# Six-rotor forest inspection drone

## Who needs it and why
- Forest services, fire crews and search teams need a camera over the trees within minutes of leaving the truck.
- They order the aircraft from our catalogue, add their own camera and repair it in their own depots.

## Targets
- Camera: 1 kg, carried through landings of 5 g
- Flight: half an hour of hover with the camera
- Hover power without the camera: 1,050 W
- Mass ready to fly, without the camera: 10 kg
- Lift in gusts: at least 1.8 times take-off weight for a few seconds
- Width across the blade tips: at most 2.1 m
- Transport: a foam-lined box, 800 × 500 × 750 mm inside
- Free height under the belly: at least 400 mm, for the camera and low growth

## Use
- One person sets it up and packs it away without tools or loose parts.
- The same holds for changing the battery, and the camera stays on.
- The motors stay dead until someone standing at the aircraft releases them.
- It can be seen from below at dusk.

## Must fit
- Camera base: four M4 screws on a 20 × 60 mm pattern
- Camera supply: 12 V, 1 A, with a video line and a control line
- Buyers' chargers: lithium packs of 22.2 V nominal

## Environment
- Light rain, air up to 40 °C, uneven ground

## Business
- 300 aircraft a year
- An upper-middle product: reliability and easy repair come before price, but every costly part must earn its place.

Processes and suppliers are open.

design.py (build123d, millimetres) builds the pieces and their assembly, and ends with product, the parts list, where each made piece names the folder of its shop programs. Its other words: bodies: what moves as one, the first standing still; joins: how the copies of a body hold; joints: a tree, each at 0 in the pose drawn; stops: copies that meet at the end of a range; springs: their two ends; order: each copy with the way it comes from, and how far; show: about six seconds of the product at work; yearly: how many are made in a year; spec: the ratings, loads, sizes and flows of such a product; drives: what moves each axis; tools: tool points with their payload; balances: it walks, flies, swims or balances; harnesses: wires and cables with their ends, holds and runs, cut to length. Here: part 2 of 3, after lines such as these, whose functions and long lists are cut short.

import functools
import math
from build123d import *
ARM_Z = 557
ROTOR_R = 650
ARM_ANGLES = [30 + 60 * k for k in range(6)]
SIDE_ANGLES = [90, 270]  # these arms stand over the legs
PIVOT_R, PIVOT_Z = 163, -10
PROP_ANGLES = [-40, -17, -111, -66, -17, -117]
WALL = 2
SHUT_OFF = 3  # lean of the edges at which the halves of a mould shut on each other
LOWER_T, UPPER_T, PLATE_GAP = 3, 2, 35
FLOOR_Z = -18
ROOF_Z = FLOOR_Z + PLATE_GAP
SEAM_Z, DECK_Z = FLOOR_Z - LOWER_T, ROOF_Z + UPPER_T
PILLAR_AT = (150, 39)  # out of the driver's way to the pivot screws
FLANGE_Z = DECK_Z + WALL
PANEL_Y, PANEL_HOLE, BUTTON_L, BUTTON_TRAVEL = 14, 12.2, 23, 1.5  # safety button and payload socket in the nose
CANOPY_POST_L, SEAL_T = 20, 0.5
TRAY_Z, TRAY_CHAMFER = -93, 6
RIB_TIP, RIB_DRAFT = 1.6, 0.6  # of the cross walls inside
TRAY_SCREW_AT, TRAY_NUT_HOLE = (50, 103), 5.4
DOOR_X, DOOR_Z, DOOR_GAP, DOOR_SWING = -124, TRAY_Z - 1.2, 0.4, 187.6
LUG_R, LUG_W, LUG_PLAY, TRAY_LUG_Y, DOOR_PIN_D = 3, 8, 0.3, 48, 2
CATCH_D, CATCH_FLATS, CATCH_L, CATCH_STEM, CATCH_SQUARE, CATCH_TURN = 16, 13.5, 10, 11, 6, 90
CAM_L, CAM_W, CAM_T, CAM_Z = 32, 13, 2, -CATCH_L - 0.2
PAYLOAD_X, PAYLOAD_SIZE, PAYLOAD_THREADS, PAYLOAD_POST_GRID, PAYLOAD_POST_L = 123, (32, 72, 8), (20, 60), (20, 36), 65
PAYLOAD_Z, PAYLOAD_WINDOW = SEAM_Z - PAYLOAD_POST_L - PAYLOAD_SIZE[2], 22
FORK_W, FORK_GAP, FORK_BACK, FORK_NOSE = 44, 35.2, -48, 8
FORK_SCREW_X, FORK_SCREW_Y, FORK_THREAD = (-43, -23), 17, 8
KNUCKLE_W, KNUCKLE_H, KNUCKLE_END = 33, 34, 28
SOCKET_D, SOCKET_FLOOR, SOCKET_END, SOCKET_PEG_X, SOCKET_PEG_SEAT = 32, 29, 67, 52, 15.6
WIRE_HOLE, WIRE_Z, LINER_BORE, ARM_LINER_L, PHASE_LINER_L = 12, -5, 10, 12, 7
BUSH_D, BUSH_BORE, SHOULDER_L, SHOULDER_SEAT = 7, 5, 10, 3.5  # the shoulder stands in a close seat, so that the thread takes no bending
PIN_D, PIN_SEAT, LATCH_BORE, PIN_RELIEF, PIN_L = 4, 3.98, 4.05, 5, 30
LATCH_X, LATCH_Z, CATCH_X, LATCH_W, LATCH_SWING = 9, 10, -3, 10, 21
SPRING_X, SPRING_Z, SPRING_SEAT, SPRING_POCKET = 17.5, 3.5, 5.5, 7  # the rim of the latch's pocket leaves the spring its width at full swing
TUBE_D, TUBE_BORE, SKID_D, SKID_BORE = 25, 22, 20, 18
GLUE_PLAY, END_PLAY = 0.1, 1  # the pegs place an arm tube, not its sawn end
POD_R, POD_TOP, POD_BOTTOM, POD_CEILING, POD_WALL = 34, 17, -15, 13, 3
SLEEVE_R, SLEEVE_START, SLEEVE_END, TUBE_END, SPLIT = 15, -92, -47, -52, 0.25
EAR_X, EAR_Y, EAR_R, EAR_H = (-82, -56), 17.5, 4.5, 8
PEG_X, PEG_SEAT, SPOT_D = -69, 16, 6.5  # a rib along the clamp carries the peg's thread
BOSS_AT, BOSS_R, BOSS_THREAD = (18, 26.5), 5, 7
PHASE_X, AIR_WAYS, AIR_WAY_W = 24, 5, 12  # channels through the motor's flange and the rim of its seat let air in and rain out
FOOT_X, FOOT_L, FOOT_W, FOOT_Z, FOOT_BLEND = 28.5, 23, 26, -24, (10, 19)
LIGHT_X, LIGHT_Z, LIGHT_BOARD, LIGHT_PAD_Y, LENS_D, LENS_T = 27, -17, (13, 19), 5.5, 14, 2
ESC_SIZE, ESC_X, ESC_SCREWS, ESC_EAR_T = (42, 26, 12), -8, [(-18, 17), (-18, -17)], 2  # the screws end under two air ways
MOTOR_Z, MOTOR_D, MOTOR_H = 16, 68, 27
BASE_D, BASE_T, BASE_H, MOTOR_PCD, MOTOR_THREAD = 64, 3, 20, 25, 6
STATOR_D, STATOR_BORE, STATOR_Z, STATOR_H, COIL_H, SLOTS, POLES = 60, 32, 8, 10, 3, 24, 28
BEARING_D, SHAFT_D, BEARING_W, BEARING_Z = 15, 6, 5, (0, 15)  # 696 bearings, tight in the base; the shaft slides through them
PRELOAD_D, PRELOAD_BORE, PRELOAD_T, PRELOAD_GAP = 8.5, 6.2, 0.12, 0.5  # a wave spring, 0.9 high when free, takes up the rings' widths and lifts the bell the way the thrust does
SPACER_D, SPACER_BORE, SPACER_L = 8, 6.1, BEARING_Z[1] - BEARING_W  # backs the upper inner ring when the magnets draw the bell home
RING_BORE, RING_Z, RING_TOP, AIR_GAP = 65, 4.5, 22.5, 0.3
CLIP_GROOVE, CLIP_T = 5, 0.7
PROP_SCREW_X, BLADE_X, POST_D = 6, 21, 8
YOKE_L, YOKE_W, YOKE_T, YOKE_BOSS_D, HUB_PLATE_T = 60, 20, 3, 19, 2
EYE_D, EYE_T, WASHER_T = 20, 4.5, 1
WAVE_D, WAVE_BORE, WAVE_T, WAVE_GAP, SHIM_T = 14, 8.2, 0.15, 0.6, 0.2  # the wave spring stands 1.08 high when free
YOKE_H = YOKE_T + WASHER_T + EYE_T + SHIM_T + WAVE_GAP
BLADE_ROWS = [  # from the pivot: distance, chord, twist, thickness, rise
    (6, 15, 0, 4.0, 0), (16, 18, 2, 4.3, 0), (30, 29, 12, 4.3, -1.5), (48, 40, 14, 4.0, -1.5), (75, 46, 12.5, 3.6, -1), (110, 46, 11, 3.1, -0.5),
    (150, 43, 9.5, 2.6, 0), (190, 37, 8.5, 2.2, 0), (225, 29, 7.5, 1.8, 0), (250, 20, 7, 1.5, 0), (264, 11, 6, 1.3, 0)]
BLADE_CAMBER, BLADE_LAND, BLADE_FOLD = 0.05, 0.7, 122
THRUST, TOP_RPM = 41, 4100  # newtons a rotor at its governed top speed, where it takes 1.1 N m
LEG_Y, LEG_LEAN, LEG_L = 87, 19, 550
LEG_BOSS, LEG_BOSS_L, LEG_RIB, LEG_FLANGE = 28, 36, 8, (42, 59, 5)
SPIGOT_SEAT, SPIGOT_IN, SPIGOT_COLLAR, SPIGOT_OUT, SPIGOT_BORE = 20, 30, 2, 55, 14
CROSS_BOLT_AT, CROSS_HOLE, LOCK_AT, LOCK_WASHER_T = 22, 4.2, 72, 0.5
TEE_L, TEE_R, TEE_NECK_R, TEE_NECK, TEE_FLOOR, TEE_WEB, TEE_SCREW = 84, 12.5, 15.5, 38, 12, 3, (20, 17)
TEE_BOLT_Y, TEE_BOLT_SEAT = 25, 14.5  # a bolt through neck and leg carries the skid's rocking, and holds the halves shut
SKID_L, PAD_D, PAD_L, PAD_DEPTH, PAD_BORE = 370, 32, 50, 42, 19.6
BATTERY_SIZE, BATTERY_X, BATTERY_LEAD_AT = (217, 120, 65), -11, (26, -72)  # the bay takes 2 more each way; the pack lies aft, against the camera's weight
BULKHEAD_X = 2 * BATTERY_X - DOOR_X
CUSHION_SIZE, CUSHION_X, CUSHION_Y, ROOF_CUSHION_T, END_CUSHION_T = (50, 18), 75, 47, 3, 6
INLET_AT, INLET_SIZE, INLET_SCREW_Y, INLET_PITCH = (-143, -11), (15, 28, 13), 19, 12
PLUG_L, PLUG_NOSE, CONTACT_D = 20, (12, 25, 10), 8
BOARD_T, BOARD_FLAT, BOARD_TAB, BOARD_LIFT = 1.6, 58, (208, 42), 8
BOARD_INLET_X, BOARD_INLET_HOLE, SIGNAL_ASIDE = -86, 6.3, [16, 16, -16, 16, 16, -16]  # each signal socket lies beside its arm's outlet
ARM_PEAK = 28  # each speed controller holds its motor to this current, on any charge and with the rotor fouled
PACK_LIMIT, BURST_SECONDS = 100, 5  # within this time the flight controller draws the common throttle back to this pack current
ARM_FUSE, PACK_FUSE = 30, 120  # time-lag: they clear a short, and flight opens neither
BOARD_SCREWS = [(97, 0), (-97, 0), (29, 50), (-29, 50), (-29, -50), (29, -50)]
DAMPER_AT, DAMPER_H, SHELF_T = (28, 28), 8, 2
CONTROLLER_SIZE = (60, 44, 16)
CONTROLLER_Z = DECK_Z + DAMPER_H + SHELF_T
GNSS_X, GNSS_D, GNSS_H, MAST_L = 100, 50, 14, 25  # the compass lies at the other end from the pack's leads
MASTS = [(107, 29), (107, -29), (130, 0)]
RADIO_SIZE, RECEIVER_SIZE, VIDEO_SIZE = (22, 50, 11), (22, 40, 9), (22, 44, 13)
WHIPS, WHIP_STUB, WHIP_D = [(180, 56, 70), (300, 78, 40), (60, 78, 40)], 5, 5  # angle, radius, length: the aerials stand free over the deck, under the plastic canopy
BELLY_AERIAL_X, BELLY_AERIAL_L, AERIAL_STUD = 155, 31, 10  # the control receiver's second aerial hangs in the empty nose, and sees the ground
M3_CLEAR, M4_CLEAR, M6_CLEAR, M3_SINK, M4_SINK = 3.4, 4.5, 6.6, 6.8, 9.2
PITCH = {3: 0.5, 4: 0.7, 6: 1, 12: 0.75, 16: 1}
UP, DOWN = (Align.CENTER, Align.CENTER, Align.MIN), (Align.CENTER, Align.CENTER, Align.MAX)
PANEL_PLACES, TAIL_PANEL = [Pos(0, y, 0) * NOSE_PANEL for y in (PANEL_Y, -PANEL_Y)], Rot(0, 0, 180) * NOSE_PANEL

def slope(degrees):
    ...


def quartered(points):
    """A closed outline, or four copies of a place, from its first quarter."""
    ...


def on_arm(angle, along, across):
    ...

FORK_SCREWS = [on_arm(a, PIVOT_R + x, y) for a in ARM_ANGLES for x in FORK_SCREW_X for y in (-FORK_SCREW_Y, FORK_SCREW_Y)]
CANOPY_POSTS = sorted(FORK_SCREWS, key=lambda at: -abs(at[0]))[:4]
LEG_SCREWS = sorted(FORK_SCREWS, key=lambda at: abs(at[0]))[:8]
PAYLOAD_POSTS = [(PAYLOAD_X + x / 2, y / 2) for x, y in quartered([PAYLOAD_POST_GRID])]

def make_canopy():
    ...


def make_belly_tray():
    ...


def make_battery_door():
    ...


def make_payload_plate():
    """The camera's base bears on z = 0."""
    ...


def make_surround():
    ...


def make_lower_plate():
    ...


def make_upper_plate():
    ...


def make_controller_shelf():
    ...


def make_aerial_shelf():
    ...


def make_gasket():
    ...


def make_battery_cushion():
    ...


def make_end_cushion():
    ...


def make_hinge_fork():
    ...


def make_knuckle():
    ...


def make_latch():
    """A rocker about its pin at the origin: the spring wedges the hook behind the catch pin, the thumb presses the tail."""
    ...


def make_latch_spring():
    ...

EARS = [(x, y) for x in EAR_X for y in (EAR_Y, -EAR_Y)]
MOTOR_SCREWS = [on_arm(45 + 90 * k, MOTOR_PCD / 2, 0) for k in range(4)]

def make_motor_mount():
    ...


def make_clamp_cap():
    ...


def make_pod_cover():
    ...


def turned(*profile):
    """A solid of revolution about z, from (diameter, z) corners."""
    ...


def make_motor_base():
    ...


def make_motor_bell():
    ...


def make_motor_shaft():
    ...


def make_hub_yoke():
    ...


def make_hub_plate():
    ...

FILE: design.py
def blade_point(row, share, side=0):
    """A point of a blade section, at a share of the chord behind the leading edge: on its back (1), its face (-1) or its mean line."""
    x, chord, twist, thick, rise = row
    inside = min(max(share, 0), 1)
    half = (thick - 0.6 * BLADE_LAND) * 1.3 * math.sqrt(inside) * (1 - inside) + BLADE_LAND / 2 * math.sqrt(inside)
    camber = 4 * BLADE_CAMBER * chord * min(twist / 6, 1) * share * (1 - share)
    y, z = on_arm(twist, (0.5 - share) * chord, camber + side * half)
    return (x, y, z + rise)


def blade_section(row):
    shares = [(k / 8) ** 2 for k in range(9)]
    points = [blade_point(row, s, 1) for s in reversed(shares)] + [blade_point(row, s, -1) for s in shares[1:]]
    return Face(Wire([Edge.make_spline(points, parameters=list(range(len(points)))), Edge.make_line(points[-1], points[0])]))


@functools.cache
def make_blade_ccw():
    """Bought, in balanced pairs."""
    with BuildPart() as blade:
        loft([blade_section(row) for row in BLADE_ROWS])
        add(Rot(0, 0, 180) * turned((POST_D + 0.2, -EYE_T / 2), (EYE_D - 0.3, -EYE_T / 2), (EYE_D, -0.5), (EYE_D, 0.5), (EYE_D - 0.3, EYE_T / 2), (POST_D + 0.2, EYE_T / 2)))
    return blade.part


def make_blade_cw():
    with BuildPart() as blade:
        mirror(make_blade_ccw(), about=Plane.XZ)
    return blade.part


ALONG_LEG = Rot(LEG_LEAN, 0, 0)  # its z runs up the leg
LEG_BOLTS = [(x, PIVOT_R + y - LEG_Y) for x in (FORK_SCREW_Y, -FORK_SCREW_Y) for y in FORK_SCREW_X]


def make_leg_socket():
    width, reach, thick = LEG_FLANGE
    inner, outer = (on_arm(LEG_LEAN, s * LEG_BOSS / 2, -LEG_BOSS_L) for s in (-1, 1))
    with BuildPart() as socket:
        with BuildSketch(Plane.YZ):
            Polygon((inner[0] + inner[1] * slope(LEG_LEAN), 0), inner, outer, (reach, -thick - 1), (reach, 0), align=None)
        extrude(amount=width / 2, both=True)
        with BuildSketch(Plane.XY.offset(-thick)) as waste:  # leaves the boss and a rib under the flange
            Rectangle(2 * width, 4 * reach)
            Rectangle(LEG_BOSS, 2 * outer[0], mode=Mode.SUBTRACT)
            Rectangle(LEG_RIB, 3 * reach, mode=Mode.SUBTRACT)
            fillet([v for v in waste.vertices() if abs(v.Y - outer[0]) < 0.01 and abs(v.X) < LEG_RIB], 6.2)
            fillet([v for v in waste.vertices() if abs(v.Y - outer[0]) < 0.01 and abs(v.X) > LEG_BOSS / 2 - 0.01], 3)
        extrude(amount=-2 * LEG_BOSS_L, mode=Mode.SUBTRACT)
        with Locations(ALONG_LEG):
            Cylinder(SPIGOT_SEAT / 2, 3 * LEG_BOSS_L, mode=Mode.SUBTRACT)
            with Locations((0, 0, -LEG_BOSS_L)):
                Cone(SPIGOT_SEAT / 2 + 0.5, SPIGOT_SEAT / 2, 0.5, align=UP, mode=Mode.SUBTRACT)
            with Locations((0, 0, -CROSS_BOLT_AT)):
                Cylinder(CROSS_HOLE / 2, width, rotation=(0, 90, 0), mode=Mode.SUBTRACT)
        with Locations(LEG_BOLTS):
            Cylinder(M3_CLEAR / 2, thick, align=DOWN, mode=Mode.SUBTRACT)
    return socket.part


SPIGOT_TOP_D, SPIGOT_END_D = SPIGOT_SEAT - 0.04, TUBE_BORE - 0.1


def make_leg_spigot():
    """Its collar bears on the socket at z = 0."""
    end = -SPIGOT_COLLAR - SPIGOT_OUT
    with BuildPart() as spigot:
        add(turned((SPIGOT_BORE, end), (SPIGOT_END_D - 2, end), (SPIGOT_END_D, end + 1), (SPIGOT_END_D, -SPIGOT_COLLAR), (TUBE_D, -SPIGOT_COLLAR), (TUBE_D, 0),
                   (SPIGOT_TOP_D, 0), (SPIGOT_TOP_D, SPIGOT_IN - 1), (SPIGOT_TOP_D - 2, SPIGOT_IN), (SPIGOT_BORE, SPIGOT_IN)))
        with Locations((0, 0, LEG_BOSS_L - CROSS_BOLT_AT)):
            Cylinder(CROSS_HOLE / 2, TUBE_D, rotation=(0, 90, 0), mode=Mode.SUBTRACT)
        with Locations(Pos(0, 0, LEG_BOSS_L - LOCK_AT) * Rot(90, 0, 0)):
            Cylinder(2, TUBE_D, align=UP, mode=Mode.SUBTRACT)  # M4
    return spigot.part


def tee_body():
    """Half of the tee as one solid: the skid lies along x, the leg along y."""
    end = TEE_L / 2 + 1
    with BuildPart() as body:
        add(Rot(0, 90, 0) * turned((0, -end), (2 * TEE_R - 2, -end), (2 * TEE_R, 2 - end), (2 * TEE_R, end - 2), (2 * TEE_R - 2, end), (0, end)))
        add(Rot(-90, 0, 0) * turned((0, 0), (2 * TEE_R - 3, 0), (2 * TEE_NECK_R, TEE_FLOOR - 1), (2 * TEE_NECK_R, TEE_NECK - 8), (2 * TEE_NECK_R - 2.2, TEE_NECK + 1), (0, TEE_NECK + 1)))
        with Locations((0, TEE_BOLT_Y, TEE_BOLT_SEAT)):
            Cone(5, 5.2, 2, align=UP, mode=Mode.SUBTRACT)
        with BuildSketch():  # gussets
            with BuildLine():
                ThreePointArc((38, 10), (23.5, 21), (13, 35))
                Polyline((13, 35), (0, 35), (0, 10), (38, 10))
            make_face()
            mirror(about=Plane.YZ)
        extrude(amount=TEE_WEB, dir=(0, 0, 1))
        with BuildSketch():  # the three mouths lean back from the split
            Rectangle(TEE_L + 1, 2 * TEE_NECK + 1)
        extrude(amount=2 * TEE_NECK_R, taper=SHUT_OFF, mode=Mode.INTERSECT)
    return body.part


def tee_room():
    with BuildPart() as room:
        Cylinder((SKID_D + GLUE_PLAY) / 2, TEE_L + 4, rotation=(0, 90, 0))
        add(Rot(-90, 0, 0) * turned((0, 0), (SKID_D - 3, 0), (TUBE_BORE, TEE_FLOOR - 0.1), (TUBE_D + GLUE_PLAY, TEE_FLOOR), (TUBE_D + GLUE_PLAY, TEE_NECK + 2), (0, TEE_NECK + 2)))
        with Locations(TEE_SCREW, (-TEE_SCREW[0], TEE_SCREW[1])):
            Cylinder(M3_CLEAR / 2, TEE_WEB, align=UP)
        with Locations((0, TEE_BOLT_Y)):
            Cylinder(CROSS_HOLE / 2, TEE_BOLT_SEAT, align=UP)
    return room.part


def make_tee_half():
    with BuildPart() as half:
        add(tee_body())
        add(tee_room(), mode=Mode.SUBTRACT)
    return half.part


def skid_foot_body():
    with BuildPart() as body:
        with BuildSketch(Plane.XZ) as side:
            Polygon((0, 0), (12, 0), (PAD_D / 2, 10), (PAD_D / 2, PAD_L), (0, PAD_L), align=None)
            fillet(side.vertices().group_by(Axis.X)[-1], 9)
            with Locations([(PAD_D / 2 + 0.7, z) for z in (19, 27, 35)]):
                Circle(1.5, mode=Mode.SUBTRACT)
        revolve(axis=Axis.Z)
    return body.part


def make_skid_foot():
    with BuildPart() as foot:
        add(skid_foot_body())
        Cylinder(PAD_BORE / 2, PAD_DEPTH, align=UP, mode=Mode.SUBTRACT)
    return foot.part


def make_power_board():
    with BuildPart() as board:
        with BuildSketch() as plan:
            RegularPolygon(BOARD_FLAT, 6, major_radius=False)
            Rectangle(*BOARD_TAB)
            fillet(plan.vertices(), 3)
            with Locations(BOARD_SCREWS):
                Circle(1.6, mode=Mode.SUBTRACT)
            with Locations((BOARD_INLET_X, 0)), GridLocations(1, INLET_PITCH, 1, 2):
                Circle(BOARD_INLET_HOLE / 2, mode=Mode.SUBTRACT)
        extrude(amount=BOARD_T)
    return board.part


def make_light_board():
    with BuildPart() as board:
        with BuildSketch():
            RectangleRounded(*LIGHT_BOARD, 1.5)
        extrude(amount=BOARD_T)
    return board.part


def make_lens():
    with BuildPart() as lens:
        Cylinder(LENS_D / 2, LENS_T, align=UP)
    return lens.part


# Bought parts

def make_sleeve(outside, bore, length):
    with BuildPart() as sleeve:
        Cylinder(outside / 2, length, align=UP)
        Hole(bore / 2)
    return sleeve.part


ARM_TUBE_L = ROTOR_R + TUBE_END - PIVOT_R - SOCKET_FLOOR - END_PLAY
LEG_TUBE_L = LEG_L - TEE_FLOOR - LEG_BOSS_L - SPIGOT_COLLAR


def make_arm_tube():
    with BuildPart() as tube:
        add(make_sleeve(TUBE_D, TUBE_BORE, ARM_TUBE_L))
        with Locations(Pos(0, 0, SOCKET_PEG_X - SOCKET_FLOOR - END_PLAY) * Rot(90, 0, 0), Pos(0, 0, ARM_TUBE_L + PEG_X - TUBE_END) * Rot(0, 90, 0)):
            Cylinder(1.55, 2 * TUBE_D, mode=Mode.SUBTRACT)
    return tube.part


def make_leg_tube():
    with BuildPart() as tube:
        add(make_sleeve(TUBE_D, TUBE_BORE, LEG_TUBE_L))
        with Locations(Pos(0, 0, LEG_L - TEE_FLOOR - LOCK_AT) * Rot(90, 0, 0)):
            Cylinder(CROSS_HOLE / 2, TUBE_D, align=UP, mode=Mode.SUBTRACT)
        with Locations(Pos(0, 0, TEE_BOLT_Y - TEE_FLOOR) * Rot(90, 0, 0)):
            Cylinder(CROSS_HOLE / 2, 2 * TUBE_D, mode=Mode.SUBTRACT)
    return tube.part


def make_screw(kind, d, length):
    """ISO 4762 "cap", ISO 7380 "button" or ISO 10642 "sunk", with its hexagon socket."""
    top = {"cap": d, "button": 0.55 * d, "sunk": 0}[kind]
    with BuildPart() as screw:
        with BuildSketch(Plane.XZ):
            with BuildLine():
                neck = (d / 2, -0.62 * d * (kind == "sunk"))
                Polyline((0, top), (0, -length), (0.38 * d, -length), (d / 2, 0.12 * d - length), neck)
                if kind == "cap":
                    Polyline(neck, (0.75 * d + 0.5, 0), (0.75 * d + 0.5, 0.9 * d), (0.67 * d + 0.5, top), (0, top))
                elif kind == "sunk":
                    Polyline(neck, (1.12 * d, 0), (0, 0))
                else:
                    Polyline(neck, (0.95 * d, 0), (0.95 * d, 0.08 * d))
                    RadiusArc((0.95 * d, 0.08 * d), (0.42 * d, top), -1.1 * d)
                    Line((0.42 * d, top), (0, top))
            make_face()
        revolve(axis=Axis.Z)
        with BuildSketch(Plane.XY.offset(top)):
            RegularPolygon((d / 2 + (1 if kind == "cap" else 0.5)) / 2, 6, major_radius=False)
        extrude(amount=-0.35 * d, mode=Mode.SUBTRACT)
    return screw.part


def make_hexagon(flats, bore, length):
    with BuildPart() as hexagon:
        with BuildSketch():
            RegularPolygon(flats / 2, 6, major_radius=False)
            Circle(bore / 2, mode=Mode.SUBTRACT)
        extrude(amount=length)
    return hexagon.part


def make_lock_nut(d):
    flats = 1.5 * d + 1
    with BuildPart() as nut:
        add(make_hexagon(flats, d, 0.8 * d))
        add(make_sleeve(flats - 0.4, d, d + 1))
    return nut.part


def make_canopy_post():
    with BuildPart() as post:
        add(make_hexagon(5.5, 3, CANOPY_POST_L))
        with Locations((0, 0, CANOPY_POST_L - 8)):
            Cylinder(1.5, CANOPY_POST_L, align=DOWN)
    return post.part


def make_pin():
    with BuildPart() as pin:
        add(turned((0, 0), (PIN_D - 0.34, 0), (PIN_D, 0.63), (PIN_D, PIN_L), (0, PIN_L)))
        fillet(pin.edges().sort_by(Axis.Z)[-1], 0.32)
    return pin.part


def make_pivot_screw():
    top = SHOULDER_L + 4
    with BuildPart() as screw:
        add(turned((0, -8), (3.2, -8), (4, -7.6), (4, -2), (3, -2), (3, 0), (BUSH_BORE - 0.03, 0), (BUSH_BORE - 0.03, SHOULDER_L), (9, SHOULDER_L),
                   (9, top - 0.4), (8.2, top), (0, top)))
        with BuildSketch(Plane.XY.offset(top)):
            RegularPolygon(1.25, 6, major_radius=False)
        extrude(amount=-2, mode=Mode.SUBTRACT)
    return screw.part


def make_pivot_bush():
    return turned((BUSH_BORE + 0.03, -4), (BUSH_D - 0.6, -4), (BUSH_D + 0.03, -3.5), (BUSH_D + 0.03, 0), (11, 0), (11, 1), (BUSH_BORE + 0.03, 1))


def make_wave_washer(outside, bore, thickness, height):
    wave = (height - thickness) / 2
    rims = [Edge.make_spline([(*on_arm(a, d / 2, 0), wave + wave * math.cos(math.radians(3 * a))) for a in range(0, 360, 10)], periodic=True) for d in (bore, outside)]
    with BuildPart() as washer:
        extrude(Face.make_surface_from_curves(*rims), amount=thickness, dir=(0, 0, 1))
    return washer.part


def make_thumb_screw():
    return turned((0, -8), (4, -8), (4, 0), (8, 0), (8, 6), (15, 6), (16, 6.5), (16, 9), (15, 9.5), (0, 9.5))


def make_tray_nut():
    """Its flange bears on the lower plate at z = 0."""
    barrel = TRAY_NUT_HOLE - GLUE_PLAY
    return turned((4, -2.7), (barrel, -2.7), (barrel, 0), (12, 0), (12, 2), (4, 2))


def make_door_pin():
    length = 2 * LUG_W
    with BuildPart() as pin:
        add(turned((1.2, 0), (1.7, 0), (DOOR_PIN_D, 0.45), (DOOR_PIN_D, length - 0.45), (1.7, length), (1.2, length)))
        with Locations((1, 0, 0)):
            Box(2, 0.24, length, align=UP, mode=Mode.SUBTRACT)
    return pin.part


def make_catch_barrel():
    """The panel's face lies on z = 0."""
    with BuildPart() as barrel:
        Cylinder(CATCH_D / 2, CATCH_L, align=DOWN)
        Box(CATCH_D, CATCH_FLATS, 2 * CATCH_L, mode=Mode.INTERSECT)
        Cylinder(9.5, 2, align=UP)
        chamfer(barrel.edges().group_by(Axis.Z)[-1], 0.8)
        Cylinder(CATCH_STEM / 2 + 0.05, 3 * CATCH_L, mode=Mode.SUBTRACT)
    return barrel.part


def make_catch_knob():
    with BuildPart() as knob:
        add(turned((0, CAM_Z), (CATCH_STEM, CAM_Z), (CATCH_STEM, 2.1), (15, 2.1), (15, 4), (0, 4)))
        with BuildSketch(Plane.YZ):  # the wing
            with Locations((0, 9)):
                RectangleRounded(24, 12, 4)
        extrude(amount=2, both=True)
        with Locations((0, 0, CAM_Z - CAM_T)):
            Box(CATCH_SQUARE, CATCH_SQUARE, CAM_T, align=UP)
            Cylinder(2, 10, align=UP, mode=Mode.SUBTRACT)  # M4
    return knob.part


def make_catch_cam():
    with BuildPart() as cam:
        with BuildSketch():
            with Locations(((CAM_L - CAM_W / 2) / 2, 0)):
                RectangleRounded(CAM_L + CAM_W / 2, CAM_W, 4)
            Rectangle(CATCH_SQUARE + 0.1, CATCH_SQUARE + 0.1, mode=Mode.SUBTRACT)
        extrude(amount=-CAM_T)
    return cam.part


def make_belly_aerial():
    return turned((0, -BELLY_AERIAL_L), (WHIP_D, -BELLY_AERIAL_L), (WHIP_D + 1, -3), (10, -3), (10, 0), (6, 0), (6, AERIAL_STUD), (0, AERIAL_STUD))


def make_stator():
    with BuildPart() as stator:
        with BuildSketch():
            Circle(STATOR_D / 2)
            Circle(STATOR_D / 2 - 1.2, mode=Mode.SUBTRACT)
            with PolarLocations(STATOR_D / 2, SLOTS, 180 / SLOTS):
                Rectangle(4, 1.6, mode=Mode.SUBTRACT)
            Circle(STATOR_BORE / 2 + 3)
            with PolarLocations(PHASE_X - 0.3, SLOTS):
                Rectangle(11, 2.2)
            Circle(STATOR_BORE / 2, mode=Mode.SUBTRACT)
        extrude(amount=STATOR_H)
        with Locations((0, 0, STATOR_H / 2)), PolarLocations(PHASE_X, SLOTS):  # coils
            Box(8, 4.8, STATOR_H + 2 * COIL_H)
    return stator.part


def make_magnet_ring():
    with BuildPart() as ring:
        add(make_sleeve(MOTOR_D, RING_BORE, RING_TOP - RING_Z))
        with BuildSketch(Plane.XY.offset(STATOR_Z - RING_Z - 0.5)):
            with PolarLocations(STATOR_D / 2 + AIR_GAP + 1.25, POLES):
                Rectangle(2.5, 5.5)
        extrude(amount=STATOR_H + 1)
    return ring.part


def make_shaft_clip():
    with BuildPart() as clip:
        add(make_sleeve(11, CLIP_GROOVE, CLIP_T))
        with Locations((5, 0, 0)):
            Box(10, 4.1, 2, mode=Mode.SUBTRACT)
    return clip.part


def make_case(size, sockets=(), corner=2):
    """A cased unit on z = 0; sockets: the place and the width of each opening in its sides."""
    with BuildPart() as case:
        with BuildSketch():
            RectangleRounded(size[0], size[1], corner)
        extrude(amount=size[2])
        chamfer(case.edges().group_by(Axis.Z)[-1], corner / 3)
        for place, width in sockets:
            with Locations(place):
                Box(6.4, width, 4.6, mode=Mode.SUBTRACT)
    return case.part


def make_speed_controller():
    with BuildPart() as driver:
        add(make_case(ESC_SIZE))
        with BuildSketch():
            with Locations((ESC_SCREWS[0][0] - ESC_X, 0)):
                SlotCenterToCenter(2 * ESC_SCREWS[0][1], 8, rotation=90)
            with Locations([(x - ESC_X, y) for x, y in ESC_SCREWS]):
                Circle(M3_CLEAR / 2, mode=Mode.SUBTRACT)
        extrude(amount=ESC_EAR_T)
    return driver.part


def port(size, angle, pins, aside=0):
    """A JST GH socket in the side of a case that faces angle: its place, with x outward, and its width."""
    return Rot(0, 0, angle) * Pos(size[angle // 90 % 2] / 2, aside, size[2] / 2), 1.25 * pins + 1.7


CONTROLLER_PORTS = {"power": port(CONTROLLER_SIZE, 0, 6, 5), "spare": port(CONTROLLER_SIZE, 0, 5, 15.5), "io": port(CONTROLLER_SIZE, 0, 10, -9),
                    "gnss": port(CONTROLLER_SIZE, 90, 6, -12), "radio": port(CONTROLLER_SIZE, 90, 4, 12), "receiver": port(CONTROLLER_SIZE, 270, 3)}
RADIO_PORT, RECEIVER_PORT, VIDEO_PORT = port(RADIO_SIZE, 270, 4), port(RECEIVER_SIZE, 180, 3, 14), port(VIDEO_SIZE, 180, 3, 16)


def make_radio(size, socket, whip):
    """A radio with its right-angled whip aerial."""
    with BuildPart() as radio:
        add(make_case(size, [socket]))
        with Locations((-size[0] / 2 - WHIP_STUB, 0, size[2] / 2)):
            Box(WHIP_D + 1, WHIP_D + 1, WHIP_D + 1)
            Cylinder(WHIP_D / 2, WHIP_STUB, rotation=(0, 90, 0), align=UP)
            Cylinder(WHIP_D / 2, whip[2], align=UP)
    return radio.part


def make_gnss():
    with BuildPart() as puck:
        Cylinder(GNSS_D / 2, GNSS_H, align=UP)
        fillet(puck.edges().group_by(Axis.Z)[-1], 5)
    return puck.part


def make_battery():
    with BuildPart() as pack:
        Box(*BATTERY_SIZE, align=UP)
        fillet(pack.edges(), 4)
    return pack.part


def plug_nose(play=0):
    """Round at one end and square at the other, so that it goes in one way only."""
    width, length = PLUG_NOSE[0] + play, PLUG_NOSE[1] + play
    with BuildSketch() as nose:
        SlotOverall(length, width, rotation=90)
        RectangleRounded(width, length / 2, 1, align=(Align.CENTER, Align.MIN))
    return nose.sketch


def make_battery_socket():
    """The aircraft's half: its pins, dead when it is open, stand inside a shroud whose mouth is flush with the plate at z = 0."""
    with BuildPart() as socket:
        with BuildSketch():
            RectangleRounded(*INLET_SIZE[:2], 2)
        extrude(amount=INLET_SIZE[2])
        with BuildSketch(Plane.XY.offset(LOWER_T)):
            RectangleRounded(INLET_SIZE[0] + 3, 2 * INLET_SCREW_Y + 9, 3)
            with GridLocations(1, 2 * INLET_SCREW_Y, 1, 2):
                Circle(1.5, mode=Mode.SUBTRACT)
        extrude(amount=5)
        extrude(plug_nose(0.2), PLUG_NOSE[2] + 0.5, mode=Mode.SUBTRACT)
        with Locations((0, 0, 1)), GridLocations(1, INLET_PITCH, 1, 2):
            Cylinder(CONTACT_D / 2, PLUG_NOSE[2], align=UP)
    return socket.part


def make_battery_plug():
    """The pack's half: its live contacts lie sunk in the insulating nose."""
    with BuildPart() as plug:
        with BuildSketch():
            RectangleRounded(*INLET_SIZE[:2], 2)
        extrude(amount=-PLUG_L)
        extrude(plug_nose(), PLUG_NOSE[2])
        chamfer(plug.edges().group_by(Axis.Z)[-1], 0.5)
        with GridLocations(1, INLET_PITCH, 1, 2):
            Cylinder(CONTACT_D / 2, PLUG_NOSE[2], align=UP, mode=Mode.SUBTRACT)
    return plug.part


def make_safety_button():
    with BuildPart() as body:
        add(turned((0, -18), (10, -18), (10, -12), (12, -12), (12, 0), (14, 0), (14, 0.7), (12.4, 1.5), (9.2, 1.5), (9.2, -2.6), (0, -2.6)))
        with Locations((2.5, 0, -BUTTON_L), (-2.5, 0, -BUTTON_L)):  # solder tabs
            Box(0.5, 2.2, 5, align=UP)
            with Locations((0, 0, 2)):
                Cylinder(0.6, 1, rotation=(0, 90, 0), mode=Mode.SUBTRACT)
    return body.part


def make_button_cap():
    with BuildPart() as cap:
        with Locations((0, 0, -1)):
            Cylinder(4.5, 2.8, align=UP)
        fillet(cap.edges().sort_by(Axis.Z)[-1], 0.25)
    return cap.part


def make_payload_socket():
    return turned((0, -14), (9, -14), (9, -9), (12, -9), (12, 0), (15, 0), (15, 1.5), (9.5, 1.5), (9.5, -6), (0, -6))


# Places
BODY = Pos(0, 0, ARM_Z)
FLIP = Rot(180, 0, 0)
HINGES = [BODY * Rot(0, 0, a) * Pos(PIVOT_R, 0, 0) for a in ARM_ANGLES]
PODS = [BODY * Rot(0, 0, a) * Pos(ROTOR_R, 0, 0) for a in ARM_ANGLES]
MOTORS = [pod * Pos(0, 0, MOTOR_Z) for pod in PODS]
ROTORS = [motor * Rot(0, 0, rest - a) for motor, rest, a in zip(MOTORS, PROP_ANGLES, ARM_ANGLES)]
HUBS = [rotor * Pos(0, 0, MOTOR_H) for rotor in ROTORS]
POSTS = [hub * Rot(0, 0, a) * Pos(BLADE_X, 0, 0) for hub in HUBS for a in (0, 180)]
BLADES = [post * Pos(0, 0, YOKE_T + WASHER_T + EYE_T / 2) for post in POSTS]
LEG_ROOTS = [BODY * Rot(0, 0, a - 90) * Pos(0, LEG_Y, SEAM_Z) for a in SIDE_ANGLES]
LEGS = [root * ALONG_LEG for root in LEG_ROOTS]
TEES = [leg * Pos(0, 0, -LEG_L) * Rot(90, 0, 0) for leg in LEGS]
CONTROLLER = BODY * Pos(0, 0, CONTROLLER_Z)
GNSS = BODY * Pos(GNSS_X, 0, DECK_Z + MAST_L + SHELF_T)
RADIO, RECEIVER, VIDEO = (BODY * Rot(0, 0, a) * Pos(r + WHIP_STUB + size[0] / 2, 0, DECK_Z) for (a, r, _), size in zip(WHIPS, (RADIO_SIZE, RECEIVER_SIZE, VIDEO_SIZE)))
BELLY_AERIAL = BODY * Pos(BELLY_AERIAL_X, 0, SEAM_Z)
INLET, CATCH, PAYLOAD = BODY * Pos(*INLET_AT, SEAM_Z), BODY * TAIL_PANEL, BODY * Pos(PAYLOAD_X, 0, PAYLOAD_Z)
DOOR_HINGE = BODY * Pos(DOOR_X, 0, DOOR_Z)
BAY_ENDS = [BODY * Pos(x, 0, TRAY_Z) * Rot(0, 0, a) * Rot(0, 90 - RIB_DRAFT, 0) for x, a in ((BULKHEAD_X, 180), (DOOR_X - DOOR_GAP / 2, 0))]  # z points at the pack, x down
PILLARS, TRAY_SCREWS, DAMPERS = (quartered([at]) for at in (PILLAR_AT, TRAY_SCREW_AT, DAMPER_AT))


def level(points, z):
    return [BODY * Pos(x, y, z) for x, y in points]


def both_sides(x, y, z):
    """A place on each side of every hinge, with z pointing outward."""
    return [hinge * Pos(x, s * y, z) * Rot(-90 * s, 0, 0) for hinge in HINGES for s in (1, -1)]


if __name__ == "__main__":
    m3x5, m3x6, m3x8, m3x10, m3x12, m3x16 = (make_screw("button", 3, length) for length in (5, 6, 8, 10, 12, 16))
    m4x8, m4x10, m4x35 = (make_screw("button", 4, length) for length in (8, 10, 35))
    sunk_m3x8, sunk_m4x16 = make_screw("sunk", 3, 8), make_screw("sunk", 4, 16)
    cap_m3x8, cap_m3x14, cap_m3x16, cap_m4x35 = (make_screw("cap", d, length) for d, length in ((3, 8), (3, 14), (3, 16), (4, 35)))
    nut_m3, nut_m4, panel_nut = make_lock_nut(3), make_lock_nut(4), make_hexagon(14, 12.08, 3)
    pillar, mast, spacer = (make_hexagon(5.5, 3, length) for length in (PLATE_GAP, MAST_L, BOARD_LIFT))
    payload_post, canopy_post, damper = make_hexagon(7, 4, PAYLOAD_POST_L), make_canopy_post(), make_sleeve(8, 3, DAMPER_H)
    fork, knuckle, latch, spring = make_hinge_fork(), make_knuckle(), make_latch(), make_latch_spring()
    pin, bush, pivot_screw = make_pin(), make_pivot_bush(), make_pivot_screw()
    arm_tube, mount, cap, cover = make_arm_tube(), make_motor_mount(), make_clamp_cap(), make_pod_cover()
    esc, light_board, lens = make_speed_controller(), make_light_board(), make_lens()
    arm_liner, phase_liner = (make_sleeve(WIRE_HOLE - GLUE_PLAY, LINER_BORE, length) for length in (ARM_LINER_L, PHASE_LINER_L))
    base, stator, ring, bell, shaft, clip = make_motor_base(), make_stator(), make_magnet_ring(), make_motor_bell(), make_motor_shaft(), make_shaft_clip()

    outer_ring, inner_ring = make_sleeve(BEARING_D, 9.1, BEARING_W), make_sleeve(8.9, SHAFT_D, BEARING_W)
    yoke, hub_plate, blade_ccw, blade_cw = make_hub_yoke(), make_hub_plate(), make_blade_ccw(), make_blade_cw()
    thrust_washer, shim, wave_washer = make_sleeve(16, 8.4, WASHER_T), make_sleeve(WAVE_D, POST_D + 0.06, SHIM_T), make_wave_washer(WAVE_D, WAVE_BORE, WAVE_T, WAVE_GAP)
    bearing_spring, lock_washer = make_wave_washer(PRELOAD_D, PRELOAD_BORE, PRELOAD_T, PRELOAD_GAP), make_sleeve(9, 4.3, LOCK_WASHER_T)
    bearing_spacer = make_sleeve(SPACER_D, SPACER_BORE, SPACER_L)
    leg_socket, spigot, leg_tube, thumb_screw = make_leg_socket(), make_leg_spigot(), make_leg_tube(), make_thumb_screw()
    tee_half, skid, foot = make_tee_half(), make_sleeve(SKID_D, SKID_BORE, SKID_L), make_skid_foot()
    roof_cushion, end_cushion, seal = make_battery_cushion(), make_end_cushion(), make_sleeve(6, 3.1, SEAL_T)
    tray_nut, door_pin = make_tray_nut(), make_door_pin()
    assembly = Compound(children=[
        BODY * Pos(0, 0, SEAM_Z) * make_lower_plate(),  # Lower plate-1
        BODY * Pos(0, 0, ROOF_Z) * make_upper_plate(),  # Upper plate-1
        BODY * make_surround(),  # Surround-1
        BODY * Pos(0, 0, FLANGE_Z) * make_gasket(),  # Gasket-1
        BODY * make_canopy(),  # Canopy-1
        BODY * make_belly_tray(),  # Belly tray-1
        *[p * pillar for p in level(PILLARS, FLOOR_Z)],  # Pillar
        *[p * FLIP * m3x8 for p in level(PILLARS, SEAM_Z)],  # Pillar screw
        *[p * m3x10 for p in level(PILLARS, FLANGE_Z)],  # Surround screw
        *[p * FLIP * m3x10 for p in level([at for at in FORK_SCREWS if at not in LEG_SCREWS], SEAM_Z)],  # Lower screw
        *[p * m3x8 for p in level([at for at in FORK_SCREWS if at not in CANOPY_POSTS], DECK_Z)],  # Upper screw
        *[p * canopy_post for p in level(CANOPY_POSTS, DECK_Z)],  # Canopy post
        *[p * seal for p in level(CANOPY_POSTS, DECK_Z + CANOPY_POST_L + WALL)],  # Sealing washer
        *[p * m3x8 for p in level(CANOPY_POSTS, DECK_Z + CANOPY_POST_L + WALL + SEAL_T)],  # Canopy screw
        *[p * tray_nut for p in level(TRAY_SCREWS, FLOOR_Z)],  # Tray nut
        *[p * FLIP * m4x8 for p in level(TRAY_SCREWS, SEAM_Z - WALL)],  # Tray screw
        BODY * make_battery_door(),  # Battery door-1
        *[DOOR_HINGE * Rot(90 * s, 0, 0) * Pos(0, 0, -TRAY_LUG_Y - LUG_W / 2) * door_pin for s in (1, -1)],  # Door pin
        CATCH * make_catch_barrel(),  # Door catch barrel-1
        CATCH * make_catch_knob(),  # Door catch knob-1
        CATCH * Pos(0, 0, -WALL) * FLIP * make_hexagon(19, CATCH_D + 0.08, 2.5),  # Door catch nut-1
        CATCH * Pos(0, 0, CAM_Z) * make_catch_cam(),  # Door catch cam-1
        CATCH * Pos(0, 0, CAM_Z - CAM_T) * FLIP * m4x8,  # Cam screw-1
        *[p * FLIP * payload_post for p in level(PAYLOAD_POSTS, SEAM_Z)],  # Payload post
        *[p * m4x10 for p in level(PAYLOAD_POSTS, FLOOR_Z)],  # Payload post screw
        PAYLOAD * make_payload_plate(),  # Payload plate-1
        *[p * FLIP * sunk_m4x16 for p in level(PAYLOAD_POSTS, PAYLOAD_Z + 0.12)],  # Payload plate screw
        *[p * fork for p in HINGES],  # Hinge fork
        *[p * Pos(CATCH_X, PIN_L / 2, LATCH_Z) * Rot(90, 0, 0) * pin for p in HINGES],  # Catch pin
        *[p * FLIP * bush for p in both_sides(0, FORK_GAP / 2, PIVOT_Z)],  # Pivot bush
        *[p * pivot_screw for p in both_sides(0, KNUCKLE_W / 2 - SHOULDER_SEAT, PIVOT_Z)],  # Pivot screw
        *[p * knuckle for p in HINGES],  # Knuckle
        *[p * Pos(LATCH_X, 0, LATCH_Z) * Rot(90, 0, 0) * latch for p in HINGES],  # Latch
        *[p * Pos(LATCH_X, PIN_L / 2, LATCH_Z) * Rot(90, 0, 0) * pin for p in HINGES],  # Latch pin
        *[p * Pos(SPRING_X, 0, SPRING_Z) * spring for p in HINGES],  # Latch spring
        *[p * Pos(SOCKET_FLOOR, 0, WIRE_Z) * Rot(0, -90, 0) * arm_liner for p in HINGES],  # Arm cable bush
        *[p * Pos(SOCKET_FLOOR + END_PLAY, 0, 0) * Rot(0, 90, 0) * arm_tube for p in HINGES],  # Arm tube
        *[p * m3x5 for p in both_sides(SOCKET_PEG_X, SOCKET_PEG_SEAT, 0)],  # Root peg screw
        *[p * mount for p in PODS],  # Motor mount
        *[p * FLIP * cap for p in PODS],  # Clamp cap
        *[p * Pos(x, y, -EAR_H) * FLIP * cap_m3x16 for p in PODS for x, y in EARS],  # Clamp screw
        *[p * Rot(a, 0, 0) * Pos(PEG_X, 0, PEG_SEAT) * m3x5 for p in PODS for a in (0, 180)],  # Tip peg screw
        *[p * Pos(ESC_X, 0, POD_CEILING) * FLIP * esc for p in PODS],  # Speed controller
        *[p * Pos(x, y, POD_CEILING - ESC_EAR_T) * FLIP * m3x5 for p in PODS for x, y in ESC_SCREWS],  # Controller screw
        *[p * Pos(PHASE_X, 0, MOTOR_Z + BASE_T) * FLIP * phase_liner for p in PODS],  # Phase cable bush
        *[p * cover for p in PODS],  # Pod cover
        *[p * Pos(x, y, SPLIT - WALL) * FLIP * cap_m3x8 for p in PODS for x, y in quartered([BOSS_AT])],  # Cover screw
        *[p * Pos(LIGHT_X, 0, LIGHT_Z) * light_board for p in PODS],  # Light board
        *[p * Pos(LIGHT_X, 0, FOOT_Z + WALL) * lens for p in PODS],  # Lens
        *[p * base for p in MOTORS],  # Motor base
        *[p * Pos(x, y, POD_CEILING + 0.04) * FLIP * sunk_m3x8 for p in PODS for x, y in MOTOR_SCREWS],  # Motor screw
        *[p * Pos(0, 0, STATOR_Z) * stator for p in MOTORS],  # Stator
        *[p * Pos(0, 0, z) * outer_ring for p in MOTORS for z in BEARING_Z],  # Bearing outer ring
        *[p * Pos(0, 0, z) * inner_ring for p in MOTORS for z in BEARING_Z],  # Bearing inner ring
        *[p * Pos(0, 0, BEARING_W) * bearing_spacer for p in ROTORS],  # Bearing spacer
        *[p * Pos(0, 0, BASE_H) * bearing_spring for p in ROTORS],  # Bearing wave washer
        *[p * Pos(0, 0, RING_Z) * ring for p in ROTORS],  # Magnet ring
        *[p * bell for p in ROTORS],  # Motor bell
        *[p * shaft for p in ROTORS],  # Motor shaft
        *[p * Pos(0, 0, BEARING_Z[0] - CLIP_T - 0.03) * clip for p in ROTORS],  # Shaft clip
        *[p * yoke for p in HUBS],  # Hub yoke
        *[p * Pos(0, 0, YOKE_H) * hub_plate for p in HUBS],  # Hub plate
        *[p * Pos(x, 0, YOKE_H + HUB_PLATE_T) * m3x16 for p in HUBS for x in (PROP_SCREW_X, -PROP_SCREW_X)],  # Hub screw
        *[p * Pos(0, 0, YOKE_T) * thrust_washer for p in POSTS],  # Thrust washer
        *[p * blade_ccw for k, p in enumerate(BLADES) if k % 4 < 2],  # Blade CCW
        *[p * blade_cw for k, p in enumerate(BLADES) if k % 4 >= 2],  # Blade CW
        *[p * Pos(0, 0, YOKE_H - WAVE_GAP - SHIM_T) * shim for p in POSTS],  # Blade shim
        *[p * Pos(0, 0, YOKE_H - WAVE_GAP) * wave_washer for p in POSTS],  # Wave washer
        *[p * Pos(0, 0, YOKE_H + HUB_PLATE_T) * m4x8 for p in POSTS],  # Blade screw
        *[p * leg_socket for p in LEG_ROOTS],  # Leg socket
        *[p * Pos(x, y, -LEG_FLANGE[2]) * FLIP * cap_m3x14 for p in LEG_ROOTS for x, y in LEG_BOLTS],  # Leg bolt
        *[p * Pos(0, 0, -LEG_BOSS_L) * spigot for p in LEGS],  # Leg spigot
        *[p * Pos(LEG_BOSS / 2, 0, -CROSS_BOLT_AT) * Rot(0, 90, 0) * cap_m4x35 for p in LEGS],  # Cross bolt
        *[p * Pos(-LEG_BOSS / 2, 0, -CROSS_BOLT_AT) * Rot(0, -90, 0) * nut_m4 for p in LEGS],  # Cross nut
        *[p * Pos(0, 0, TEE_FLOOR - LEG_L) * leg_tube for p in LEGS],  # Leg tube
        *[p * Pos(0, -TUBE_D / 2, -LOCK_AT) * Rot(90, 0, 0) * lock_washer for p in LEGS],  # Leg lock washer
        *[p * Pos(0, -TUBE_D / 2 - LOCK_WASHER_T, -LOCK_AT) * Rot(90, 0, 0) * thumb_screw for p in LEGS],  # Leg lock screw
        *[p * Rot(0, a, 0) * tee_half for p in TEES for a in (0, 180)],  # Tee half
        *[p * Pos(s * TEE_SCREW[0], TEE_SCREW[1], -TEE_WEB) * FLIP * m3x12 for p in TEES for s in (1, -1)],  # Tee screw
        *[p * Pos(s * TEE_SCREW[0], TEE_SCREW[1], TEE_WEB) * nut_m3 for p in TEES for s in (1, -1)],  # Tee nut
        *[p * Pos(0, TEE_BOLT_Y, -TEE_BOLT_SEAT) * FLIP * m4x35 for p in TEES],  # Neck bolt
        *[p * Pos(0, TEE_BOLT_Y, TEE_BOLT_SEAT) * nut_m4 for p in TEES],  # Neck nut
        *[p * Rot(0, 90, 0) * Pos(0, 0, -SKID_L / 2) * skid for p in TEES],  # Skid
        *[p * Rot(0, a, 0) * Pos(0, 0, SKID_L / 2 - PAD_DEPTH) * foot for p in TEES for a in (90, -90)],  # Skid foot
        *[p * roof_cushion for p in level(quartered([(CUSHION_X, CUSHION_Y)]), SEAM_Z - ROOF_CUSHION_T)],  # Battery cushion
        *[p * Pos(-BATTERY_SIZE[2] / 2, y, 0) * end_cushion for p in BAY_ENDS for y in (CUSHION_Y, -CUSHION_Y)],  # End cushion
        BODY * Pos(BATTERY_X, 0, TRAY_Z + WALL) * make_battery(),  # Battery-1
        INLET * make_battery_socket(),  # Battery socket-1
        INLET * make_battery_plug(),  # Battery plug-1
        *[INLET * Pos(0, y, 0) * FLIP * m3x8 for y in (INLET_SCREW_Y, -INLET_SCREW_Y)],  # Socket screw
        *[p * spacer for p in level(BOARD_SCREWS, FLOOR_Z)],  # Board spacer
        *[p * FLIP * m3x6 for p in level(BOARD_SCREWS, SEAM_Z)],  # Spacer screw
        BODY * Pos(0, 0, FLOOR_Z + BOARD_LIFT) * make_power_board(),  # Power board-1
        *[p * m3x6 for p in level(BOARD_SCREWS, FLOOR_Z + BOARD_LIFT + BOARD_T)],  # Board screw
        *[p * damper for p in level(DAMPERS, DECK_Z)],  # Damper
        *[p * FLIP * m3x5 for p in level(DAMPERS, ROOF_Z)],  # Damper screw
        CONTROLLER * Pos(0, 0, -SHELF_T) * make_controller_shelf(),  # Controller shelf-1
        *[p * m3x5 for p in level(DAMPERS, CONTROLLER_Z)],  # Shelf screw
        CONTROLLER * make_case(CONTROLLER_SIZE, CONTROLLER_PORTS.values()),  # Flight controller-1
        *[p * mast for p in level(MASTS, DECK_Z)],  # Aerial post
        *[p * FLIP * m3x8 for p in level(MASTS, ROOF_Z)],  # Aerial post screw
        GNSS * Pos(0, 0, -SHELF_T) * make_aerial_shelf(),  # Aerial shelf-1
        *[p * m3x8 for p in level(MASTS, DECK_Z + MAST_L + SHELF_T)],  # Aerial shelf screw
        GNSS * make_gnss(),  # Satellite receiver-1
        RADIO * make_radio(RADIO_SIZE, RADIO_PORT, WHIPS[0]),  # Telemetry radio-1
        RECEIVER * make_radio(RECEIVER_SIZE, RECEIVER_PORT, WHIPS[1]),  # Control receiver-1
        VIDEO * make_radio(VIDEO_SIZE, VIDEO_PORT, WHIPS[2]),  # Video transmitter-1
        BELLY_AERIAL * make_belly_aerial(),  # Belly aerial-1
        BELLY_AERIAL * Pos(0, 0, LOWER_T) * make_hexagon(10, 6, 3.2),  # Aerial nut-1
        BODY * PANEL_PLACES[0] * make_safety_button(),  # Safety button-1
        BODY * PANEL_PLACES[0] * make_button_cap(),  # Button cap-1
        BODY * PANEL_PLACES[1] * make_payload_socket(),  # Payload socket-1
        *[BODY * p * Pos(0, 0, -WALL) * FLIP * panel_nut for p in PANEL_PLACES],  # Panel nut
    ])


def at(place, x=0, y=0, z=0):
    """A point of a place, in the product's frame."""
    return [round(v, 3) for v in (place * Pos(x, y, z)).position]


def way(place, x=0, y=0, z=0):
    return [round(v, 6) for v in (place * Pos(x, y, z)).position - place.position]


def copies(name, count, n=1):
    """The n-th set of count copies of a piece."""
    return [f"{name}-{(n - 1) * count + k + 1}" for k in range(count)]


def put(names, source, travel=30):
    return {"put": [names] if isinstance(names, str) else names, "from": source, "travel": travel}


def thread(d, start, end, male=False, y=0):
    return {"male": male, "d": d, "pitch": PITCH[d], "from": [0, y, start], "to": [0, y, end]}


def unit(name, material, finish, grams, *threads):
    return {"bought": name, "material": material, "finish": finish, "grams": grams, **({"threads": list(threads)} if threads else {})}


def standoff(d, length, grams):
    return unit(f"hexagon standoff M{d} x {length}, female-female, aluminium", "aluminium", BLACK, grams, thread(d, 0, length))


ABOVE, BELOW, AFT = [0, 0, 1], [0, 0, -1], [-1, 0, 0]
ALLOY, HARD_ALLOY, NYLON = "aluminium 6061-T6", "aluminium 7075-T6", "PA6-GF30"
BLACK, MATT, CARBON = "black anodised", "#26272a plastic", "#2c2d30 plastic"
MOTOR_SET = "frameless outrunner motor set 6010, 24 slots, 28 poles, 240 KV, 22.2 V 600 W"
ARMS = range(1, len(ARM_ANGLES) + 1)
BUTTON = "panel push button 12 mm, momentary, flush, 2 A"
DOOR_CATCH = f"quarter-turn cam latch {CATCH_D} x {CATCH_L} with wing knob and spring detent, cam {CAM_L}"
CONNECTOR = "QS8-S anti-spark connector pair, shrouded and keyed, panel mount, 110 A, 300 A peak"

made = {
    "Lower plate": ("carbon fibre", CARBON), "Upper plate": ("carbon fibre", CARBON),
    "Controller shelf": (HARD_ALLOY, BLACK), "Aerial shelf": (HARD_ALLOY, BLACK), "Payload plate": (ALLOY, BLACK),
    "Canopy": ("PC-ABS", "#f0483c plastic"), "Surround": (NYLON, MATT), "Belly tray": (NYLON, MATT), "Battery door": (NYLON, MATT),
    "Gasket": ("foam", "black rubber"), "Battery cushion": ("foam", "black rubber"), "End cushion": ("foam", "black rubber"),
    "Hinge fork": (ALLOY, BLACK), "Knuckle": (HARD_ALLOY, BLACK), "Latch": (HARD_ALLOY, BLACK), "Latch spring": ("stainless steel 304", "stainless steel"),
    "Motor mount": (ALLOY, BLACK), "Clamp cap": (ALLOY, BLACK), "Pod cover": (NYLON, MATT), "Lens": ("acrylic", "clear"),
    "Motor base": (ALLOY, BLACK), "Motor bell": (HARD_ALLOY, BLACK), "Motor shaft": ("stainless steel 303", "stainless steel"),
    "Hub yoke": (HARD_ALLOY, BLACK), "Hub plate": (HARD_ALLOY, BLACK),
    "Leg socket": (ALLOY, BLACK), "Leg spigot": (HARD_ALLOY, BLACK), "Tee half": (NYLON, MATT), "Skid foot": ("rubber EPDM", "black rubber"),
    "Power board": ("FR4", "green"), "Light board": ("FR4", "green"),
}
fasteners = {
    "ISO7380 M3x5": ["Root peg screw", "Tip peg screw", "Controller screw", "Damper screw", "Shelf screw"], "ISO7380 M3x6": ["Spacer screw", "Board screw"],
    "ISO7380 M3x8": ["Pillar screw", "Upper screw", "Canopy screw", "Socket screw", "Aerial post screw", "Aerial shelf screw"],
    "ISO7380 M3x10": ["Surround screw", "Lower screw"], "ISO7380 M3x12": ["Tee screw"], "ISO7380 M4x8": ["Tray screw", "Cam screw", "Blade screw"], "ISO7380 M4x10": ["Payload post screw"],
    "ISO4762 M3x8": ["Cover screw"], "ISO4762 M3x14": ["Leg bolt"], "ISO4762 M3x16": ["Clamp screw"], "ISO7380 M3x16": ["Hub screw"], "ISO4762 M4x35": ["Cross bolt"],
    "ISO7380 M4x35": ["Neck bolt"], "ISO10642 M3x8": ["Motor screw"], "ISO10642 M4x16": ["Payload plate screw"],
    "ISO10511 M3": ["Tee nut"], "ISO10511 M4": ["Cross nut", "Neck nut"], "ISO4035 M6": ["Aerial nut"],
}
NUT_LOCKED = ["Tee screw", "Tee nut", "Cross bolt", "Cross nut", "Neck bolt", "Neck nut"]  # all other screws are locked in their threads
PATCH = ", with thread-locking patch"
NYLON_PATCH = ", with nylon patch DIN 267-28"  # dry and reusable: the canopy comes off for service, and its PC-ABS bears no adhesive
SCREW_LOCKS = {**dict.fromkeys(NUT_LOCKED, ""), "Canopy screw": NYLON_PATCH}
pieces = {
    **{name: {"folder": name.lower().replace(" ", "_"), "material": material, "finish": finish} for name, (material, finish) in made.items()},
    **{name: {"bought": size + SCREW_LOCKS.get(name, PATCH), "material": "stainless steel", "finish": "blackened steel"}
       for size, names in fasteners.items() for name in names},
    **{name: unit("hardened dowel pin 4 m6 x 30, stainless, ISO 8734", "hardened stainless steel 420", "stainless steel", 2.9) for name in ("Catch pin", "Latch pin")},
    "Bearing outer ring": {"bought": "BEARING 696"},
    "Bearing inner ring": {"bought": "BEARING 696"},
    "Bearing spacer": unit(f"bearing spacer sleeve {SPACER_BORE} x {SPACER_D} x {SPACER_L}, length h9, aluminium", "aluminium", "aluminium", 0.57),
    "Shaft clip": {"bought": f"DIN6799 {CLIP_GROOVE}"},
    "Wave washer": {**unit("wave spring washer 8 x 14 x 0.15, for 8 mm shaft, 25 N", "spring steel", "bright steel", 0.12), "flexible": True},
    "Bearing wave washer": {**unit("wave spring washer 6.2 x 8.5 x 0.12, for 6 mm shaft, 15 N", "spring steel", "bright steel", 0.03), "flexible": True},
    **{f"Blade {hand}": unit(f"folding propeller blade for 22 x 7, {hand}, carbon composite, sold in balanced pairs", "carbon fibre", "#3a3b3e plastic", 24) for hand in ("CCW", "CW")},
    "Blade shim": unit("shim ring 8 x 14 x 0.2, steel, DIN 988", "steel strip, cold rolled", "steel", 0.16),
    "Thrust washer": unit("plastic washer M8, 8.4 x 16 x 1, thin, nylon", "pa66", "black plastic", 0.17),
    "Pivot screw": unit("shoulder screw 5 x 10, M4, 12.9, zinc-flake coated" + PATCH, "alloy steel 12.9", "zinc steel", 4, thread(4, -2, -8, True)),
    "Pivot bush": unit("solid bronze flanged bush 5 x 7 s6 x 5, flange 11", "phosphor bronze", "bronze", 1.3),
    "Leg lock screw": unit("knurled thumb screw M4 x 8, with collar, head 16 x 9.5", "stainless steel", "blackened steel", 8.3, thread(4, 0, -8, True)),
    "Leg lock washer": {"bought": "DIN137 M4", "finish": "blackened steel"},
    "Tray nut": unit("round flanged nut M4 for gluing in, flange 12 x 2, barrel 5.3 x 2.7, stainless", "stainless steel", "stainless steel", 1.8, thread(4, -2.7, 2)),
    "Door pin": {**unit("slotted spring pin ISO 8752 2 x 16, heavy duty, stainless", "stainless spring steel 301", "stainless steel", 0.24), "flexible": True},
    "Door catch barrel": unit(DOOR_CATCH, "zinc die-cast", "black paint", 8, thread(CATCH_D, 0, -CATCH_L, True)),
    "Door catch knob": unit(DOOR_CATCH, "zinc die-cast", "black paint", 16, thread(4, CAM_Z - CAM_T, CAM_Z - CAM_T + 10)),
    "Door catch cam": unit(DOOR_CATCH, "zinc steel", "zinc steel", 7),
    "Door catch nut": unit(DOOR_CATCH, "zinc steel", "zinc steel", 2.2, thread(CATCH_D, 0, 2.5)),
    "Pillar": standoff(3, PLATE_GAP, 2), "Aerial post": standoff(3, MAST_L, 1.5), "Board spacer": standoff(3, BOARD_LIFT, 0.5), "Payload post": standoff(4, PAYLOAD_POST_L, 6),
    "Canopy post": unit(f"male-female hexagon standoff M3 x {CANOPY_POST_L} + 8, stainless" + NYLON_PATCH, "stainless steel", "stainless steel", 4,
                        thread(3, 0, -8, True), thread(3, CANOPY_POST_L, CANOPY_POST_L - 8)),
    "Sealing washer": unit("sealing washer 3.1 x 6 x 0.5, nylon", "pa66", "black plastic", 0.01),
    "Arm cable bush": unit(f"silicone cable bush 12 x 10 x {ARM_LINER_L}", "silicone", "black rubber", 0.45),
    "Phase cable bush": unit(f"silicone cable bush 12 x 10 x {PHASE_LINER_L}", "silicone", "black rubber", 0.26),  # filled with sealant round the leads
    "Damper": unit("vibration mount 8 x 8, two tapped holes M3", "silicone on brass inserts", "black rubber", 1.2, thread(3, 0, 3.5), thread(3, DAMPER_H, DAMPER_H - 3.5)),
    "Arm tube": unit(f"roll-wrapped carbon tube 25 x 22 x {ARM_TUBE_L}, cut and drilled to order", "carbon fibre", CARBON, 70),
    "Leg tube": unit(f"roll-wrapped carbon tube 25 x 22 x {LEG_TUBE_L}, cut and drilled to order", "carbon fibre", CARBON, 86),
    "Skid": unit(f"roll-wrapped carbon tube 20 x 18 x {SKID_L}", "carbon fibre", CARBON, 35),
    "Stator": unit(MOTOR_SET, "copper on silicon steel", "copper", 110),
    "Magnet ring": unit(MOTOR_SET, "steel with neodymium magnets", "blackened steel", 72),
    "Speed controller": unit(f"brushless speed controller 6S 40 A, programmable, phase current limit set to {ARM_PEAK} A, governor set to {TOP_RPM} rpm at full throttle, "
                             "potted, with two mounting ears, leads and 5 V light output", "aluminium and epoxy", "black plastic", 32),
    "Battery": unit(f"lithium polymer battery pack 6S 22.2 V 30 Ah, with protection board, {PACK_FUSE} A time-lag fuse and thermistor", "lithium polymer", "dark blue plastic", 3600),
    "Battery socket": unit(CONNECTOR, "PA6 with brass contacts and inserts", "black plastic", 16, *(thread(3, LOWER_T, LOWER_T + 5, y=y) for y in (INLET_SCREW_Y, -INLET_SCREW_Y))),
    "Battery plug": unit(CONNECTOR, "PA6 and brass", "black plastic", 14),
    "Flight controller": unit("flight controller with two IMUs, barometer, two supply inputs and current-limited ports, 5 V 2.5 W, "
                              f"pack current limit set to {PACK_LIMIT} A within {BURST_SECONDS} s", "aluminium and FR4", "dark grey plastic", 60),
    "Satellite receiver": unit("GNSS receiver with patch aerial and compass, 5 V 0.5 W", "ABS and FR4", "black plastic", 32),
    "Telemetry radio": unit("telemetry radio 868 MHz with aerial, 5 V 0.5 W", "aluminium and FR4", "black plastic", 24),
    "Control receiver": unit("radio control receiver 2.4 GHz with aerial and socket for a second one, SBUS, 5 V 0.3 W", "ABS and FR4", "black plastic", 12),
    "Belly aerial": unit("quarter-wave stub aerial 2.4 GHz, M6 stud, with coax lead", "brass in TPE", "black plastic", 5, thread(6, 0, AERIAL_STUD, True)),
    "Video transmitter": unit("video transmitter 5.8 GHz with aerial, 12 V 4 W", "aluminium and FR4", "grey anodised", 28),
    "Safety button": unit(BUTTON, "stainless steel 304", "blackened steel", 5, thread(12, 0, -12, True)),
    "Button cap": unit(BUTTON, "stainless steel 304", "blackened steel", 0.8),
    "Payload socket": unit("push-pull panel socket 12 mm, flush, 4 pins, 5 A", "brass", BLACK, 7, thread(12, 0, -9, True)),
    "Panel nut": unit("panel nut M12 x 0.75", "brass", "nickel", 1.2, thread(12, 0, 3)),  # fitted with liquid threadlocker
}

BAY_CUSHIONS, DOOR_CUSHIONS = copies("End cushion", 2), copies("End cushion", 2, 2)
bodies = {"frame": [], "button": ["Button cap-1"], "door": ["Battery door-1", *DOOR_CUSHIONS], "catch": ["Door catch knob-1", "Door catch cam-1", "Cam screw-1"]}
stops = [{"joint": "battery door", "at": 0, "between": ["Battery door-1", "Surround-1"]}, {"joint": "battery door", "at": DOOR_SWING, "between": ["Battery door-1", "Belly tray-1"]}]
springs, drives = [], []
joints = [{"name": "safety button", "type": "slide", "on": "frame", "moves": "button", "at": at(BODY * PANEL_PLACES[0], z=BUTTON_TRAVEL),
           "axis": way(PANEL_PLACES[0], z=-1), "range": [0, BUTTON_TRAVEL]},
          {"name": "door catch", "type": "hinge", "on": "frame", "moves": "catch", "at": at(CATCH), "axis": way(CATCH, z=-1), "range": [0, CATCH_TURN],
           "holds_by": ["Door catch barrel-1", "Door catch knob-1"]},
          {"name": "battery door", "type": "hinge", "on": "frame", "moves": "door", "at": at(DOOR_HINGE), "axis": [0, -1, 0], "range": [0, DOOR_SWING],
           "after": {"door catch": CATCH_TURN}, "holds_by": ["Door catch cam-1", "Battery door-1"]}]
stowed = {}  # both blades along the arm; the rotor turns freely, and the foam of the transport case keeps it so
folded = {}
joins = [  # gasket, avionics and cushions are stuck on with adhesive tape
    ["Gasket-1", "Surround-1", "glue"], ["Flight controller-1", "Controller shelf-1", "glue"], ["Satellite receiver-1", "Aerial shelf-1", "glue"],
    *[[f"{radio}-1", "Upper plate-1", "glue"] for radio in ("Telemetry radio", "Control receiver", "Video transmitter")],
    *[[pad, "Lower plate-1", "glue"] for pad in copies("Battery cushion", 4)],
    ["Battery plug-1", "Battery socket-1", "press"],  # its sprung contacts hold it, and it is pulled by hand
    *[[pad, "Belly tray-1", "glue"] for pad in BAY_CUSHIONS], *[[pad, "Battery door-1", "glue"] for pad in DOOR_CUSHIONS],
    ["Battery-1", "Belly tray-1", "rests"],  # the shut door squeezes it between the end cushions
    *[[nut, "Lower plate-1", "glue"] for nut in copies("Tray nut", 4)], *[[pin, "Belly tray-1", "press"] for pin in copies("Door pin", 2)],
]
fork_steps, arm_steps, cover_steps, propeller_steps, socket_steps, leg_steps = [], [], [], [], [], []
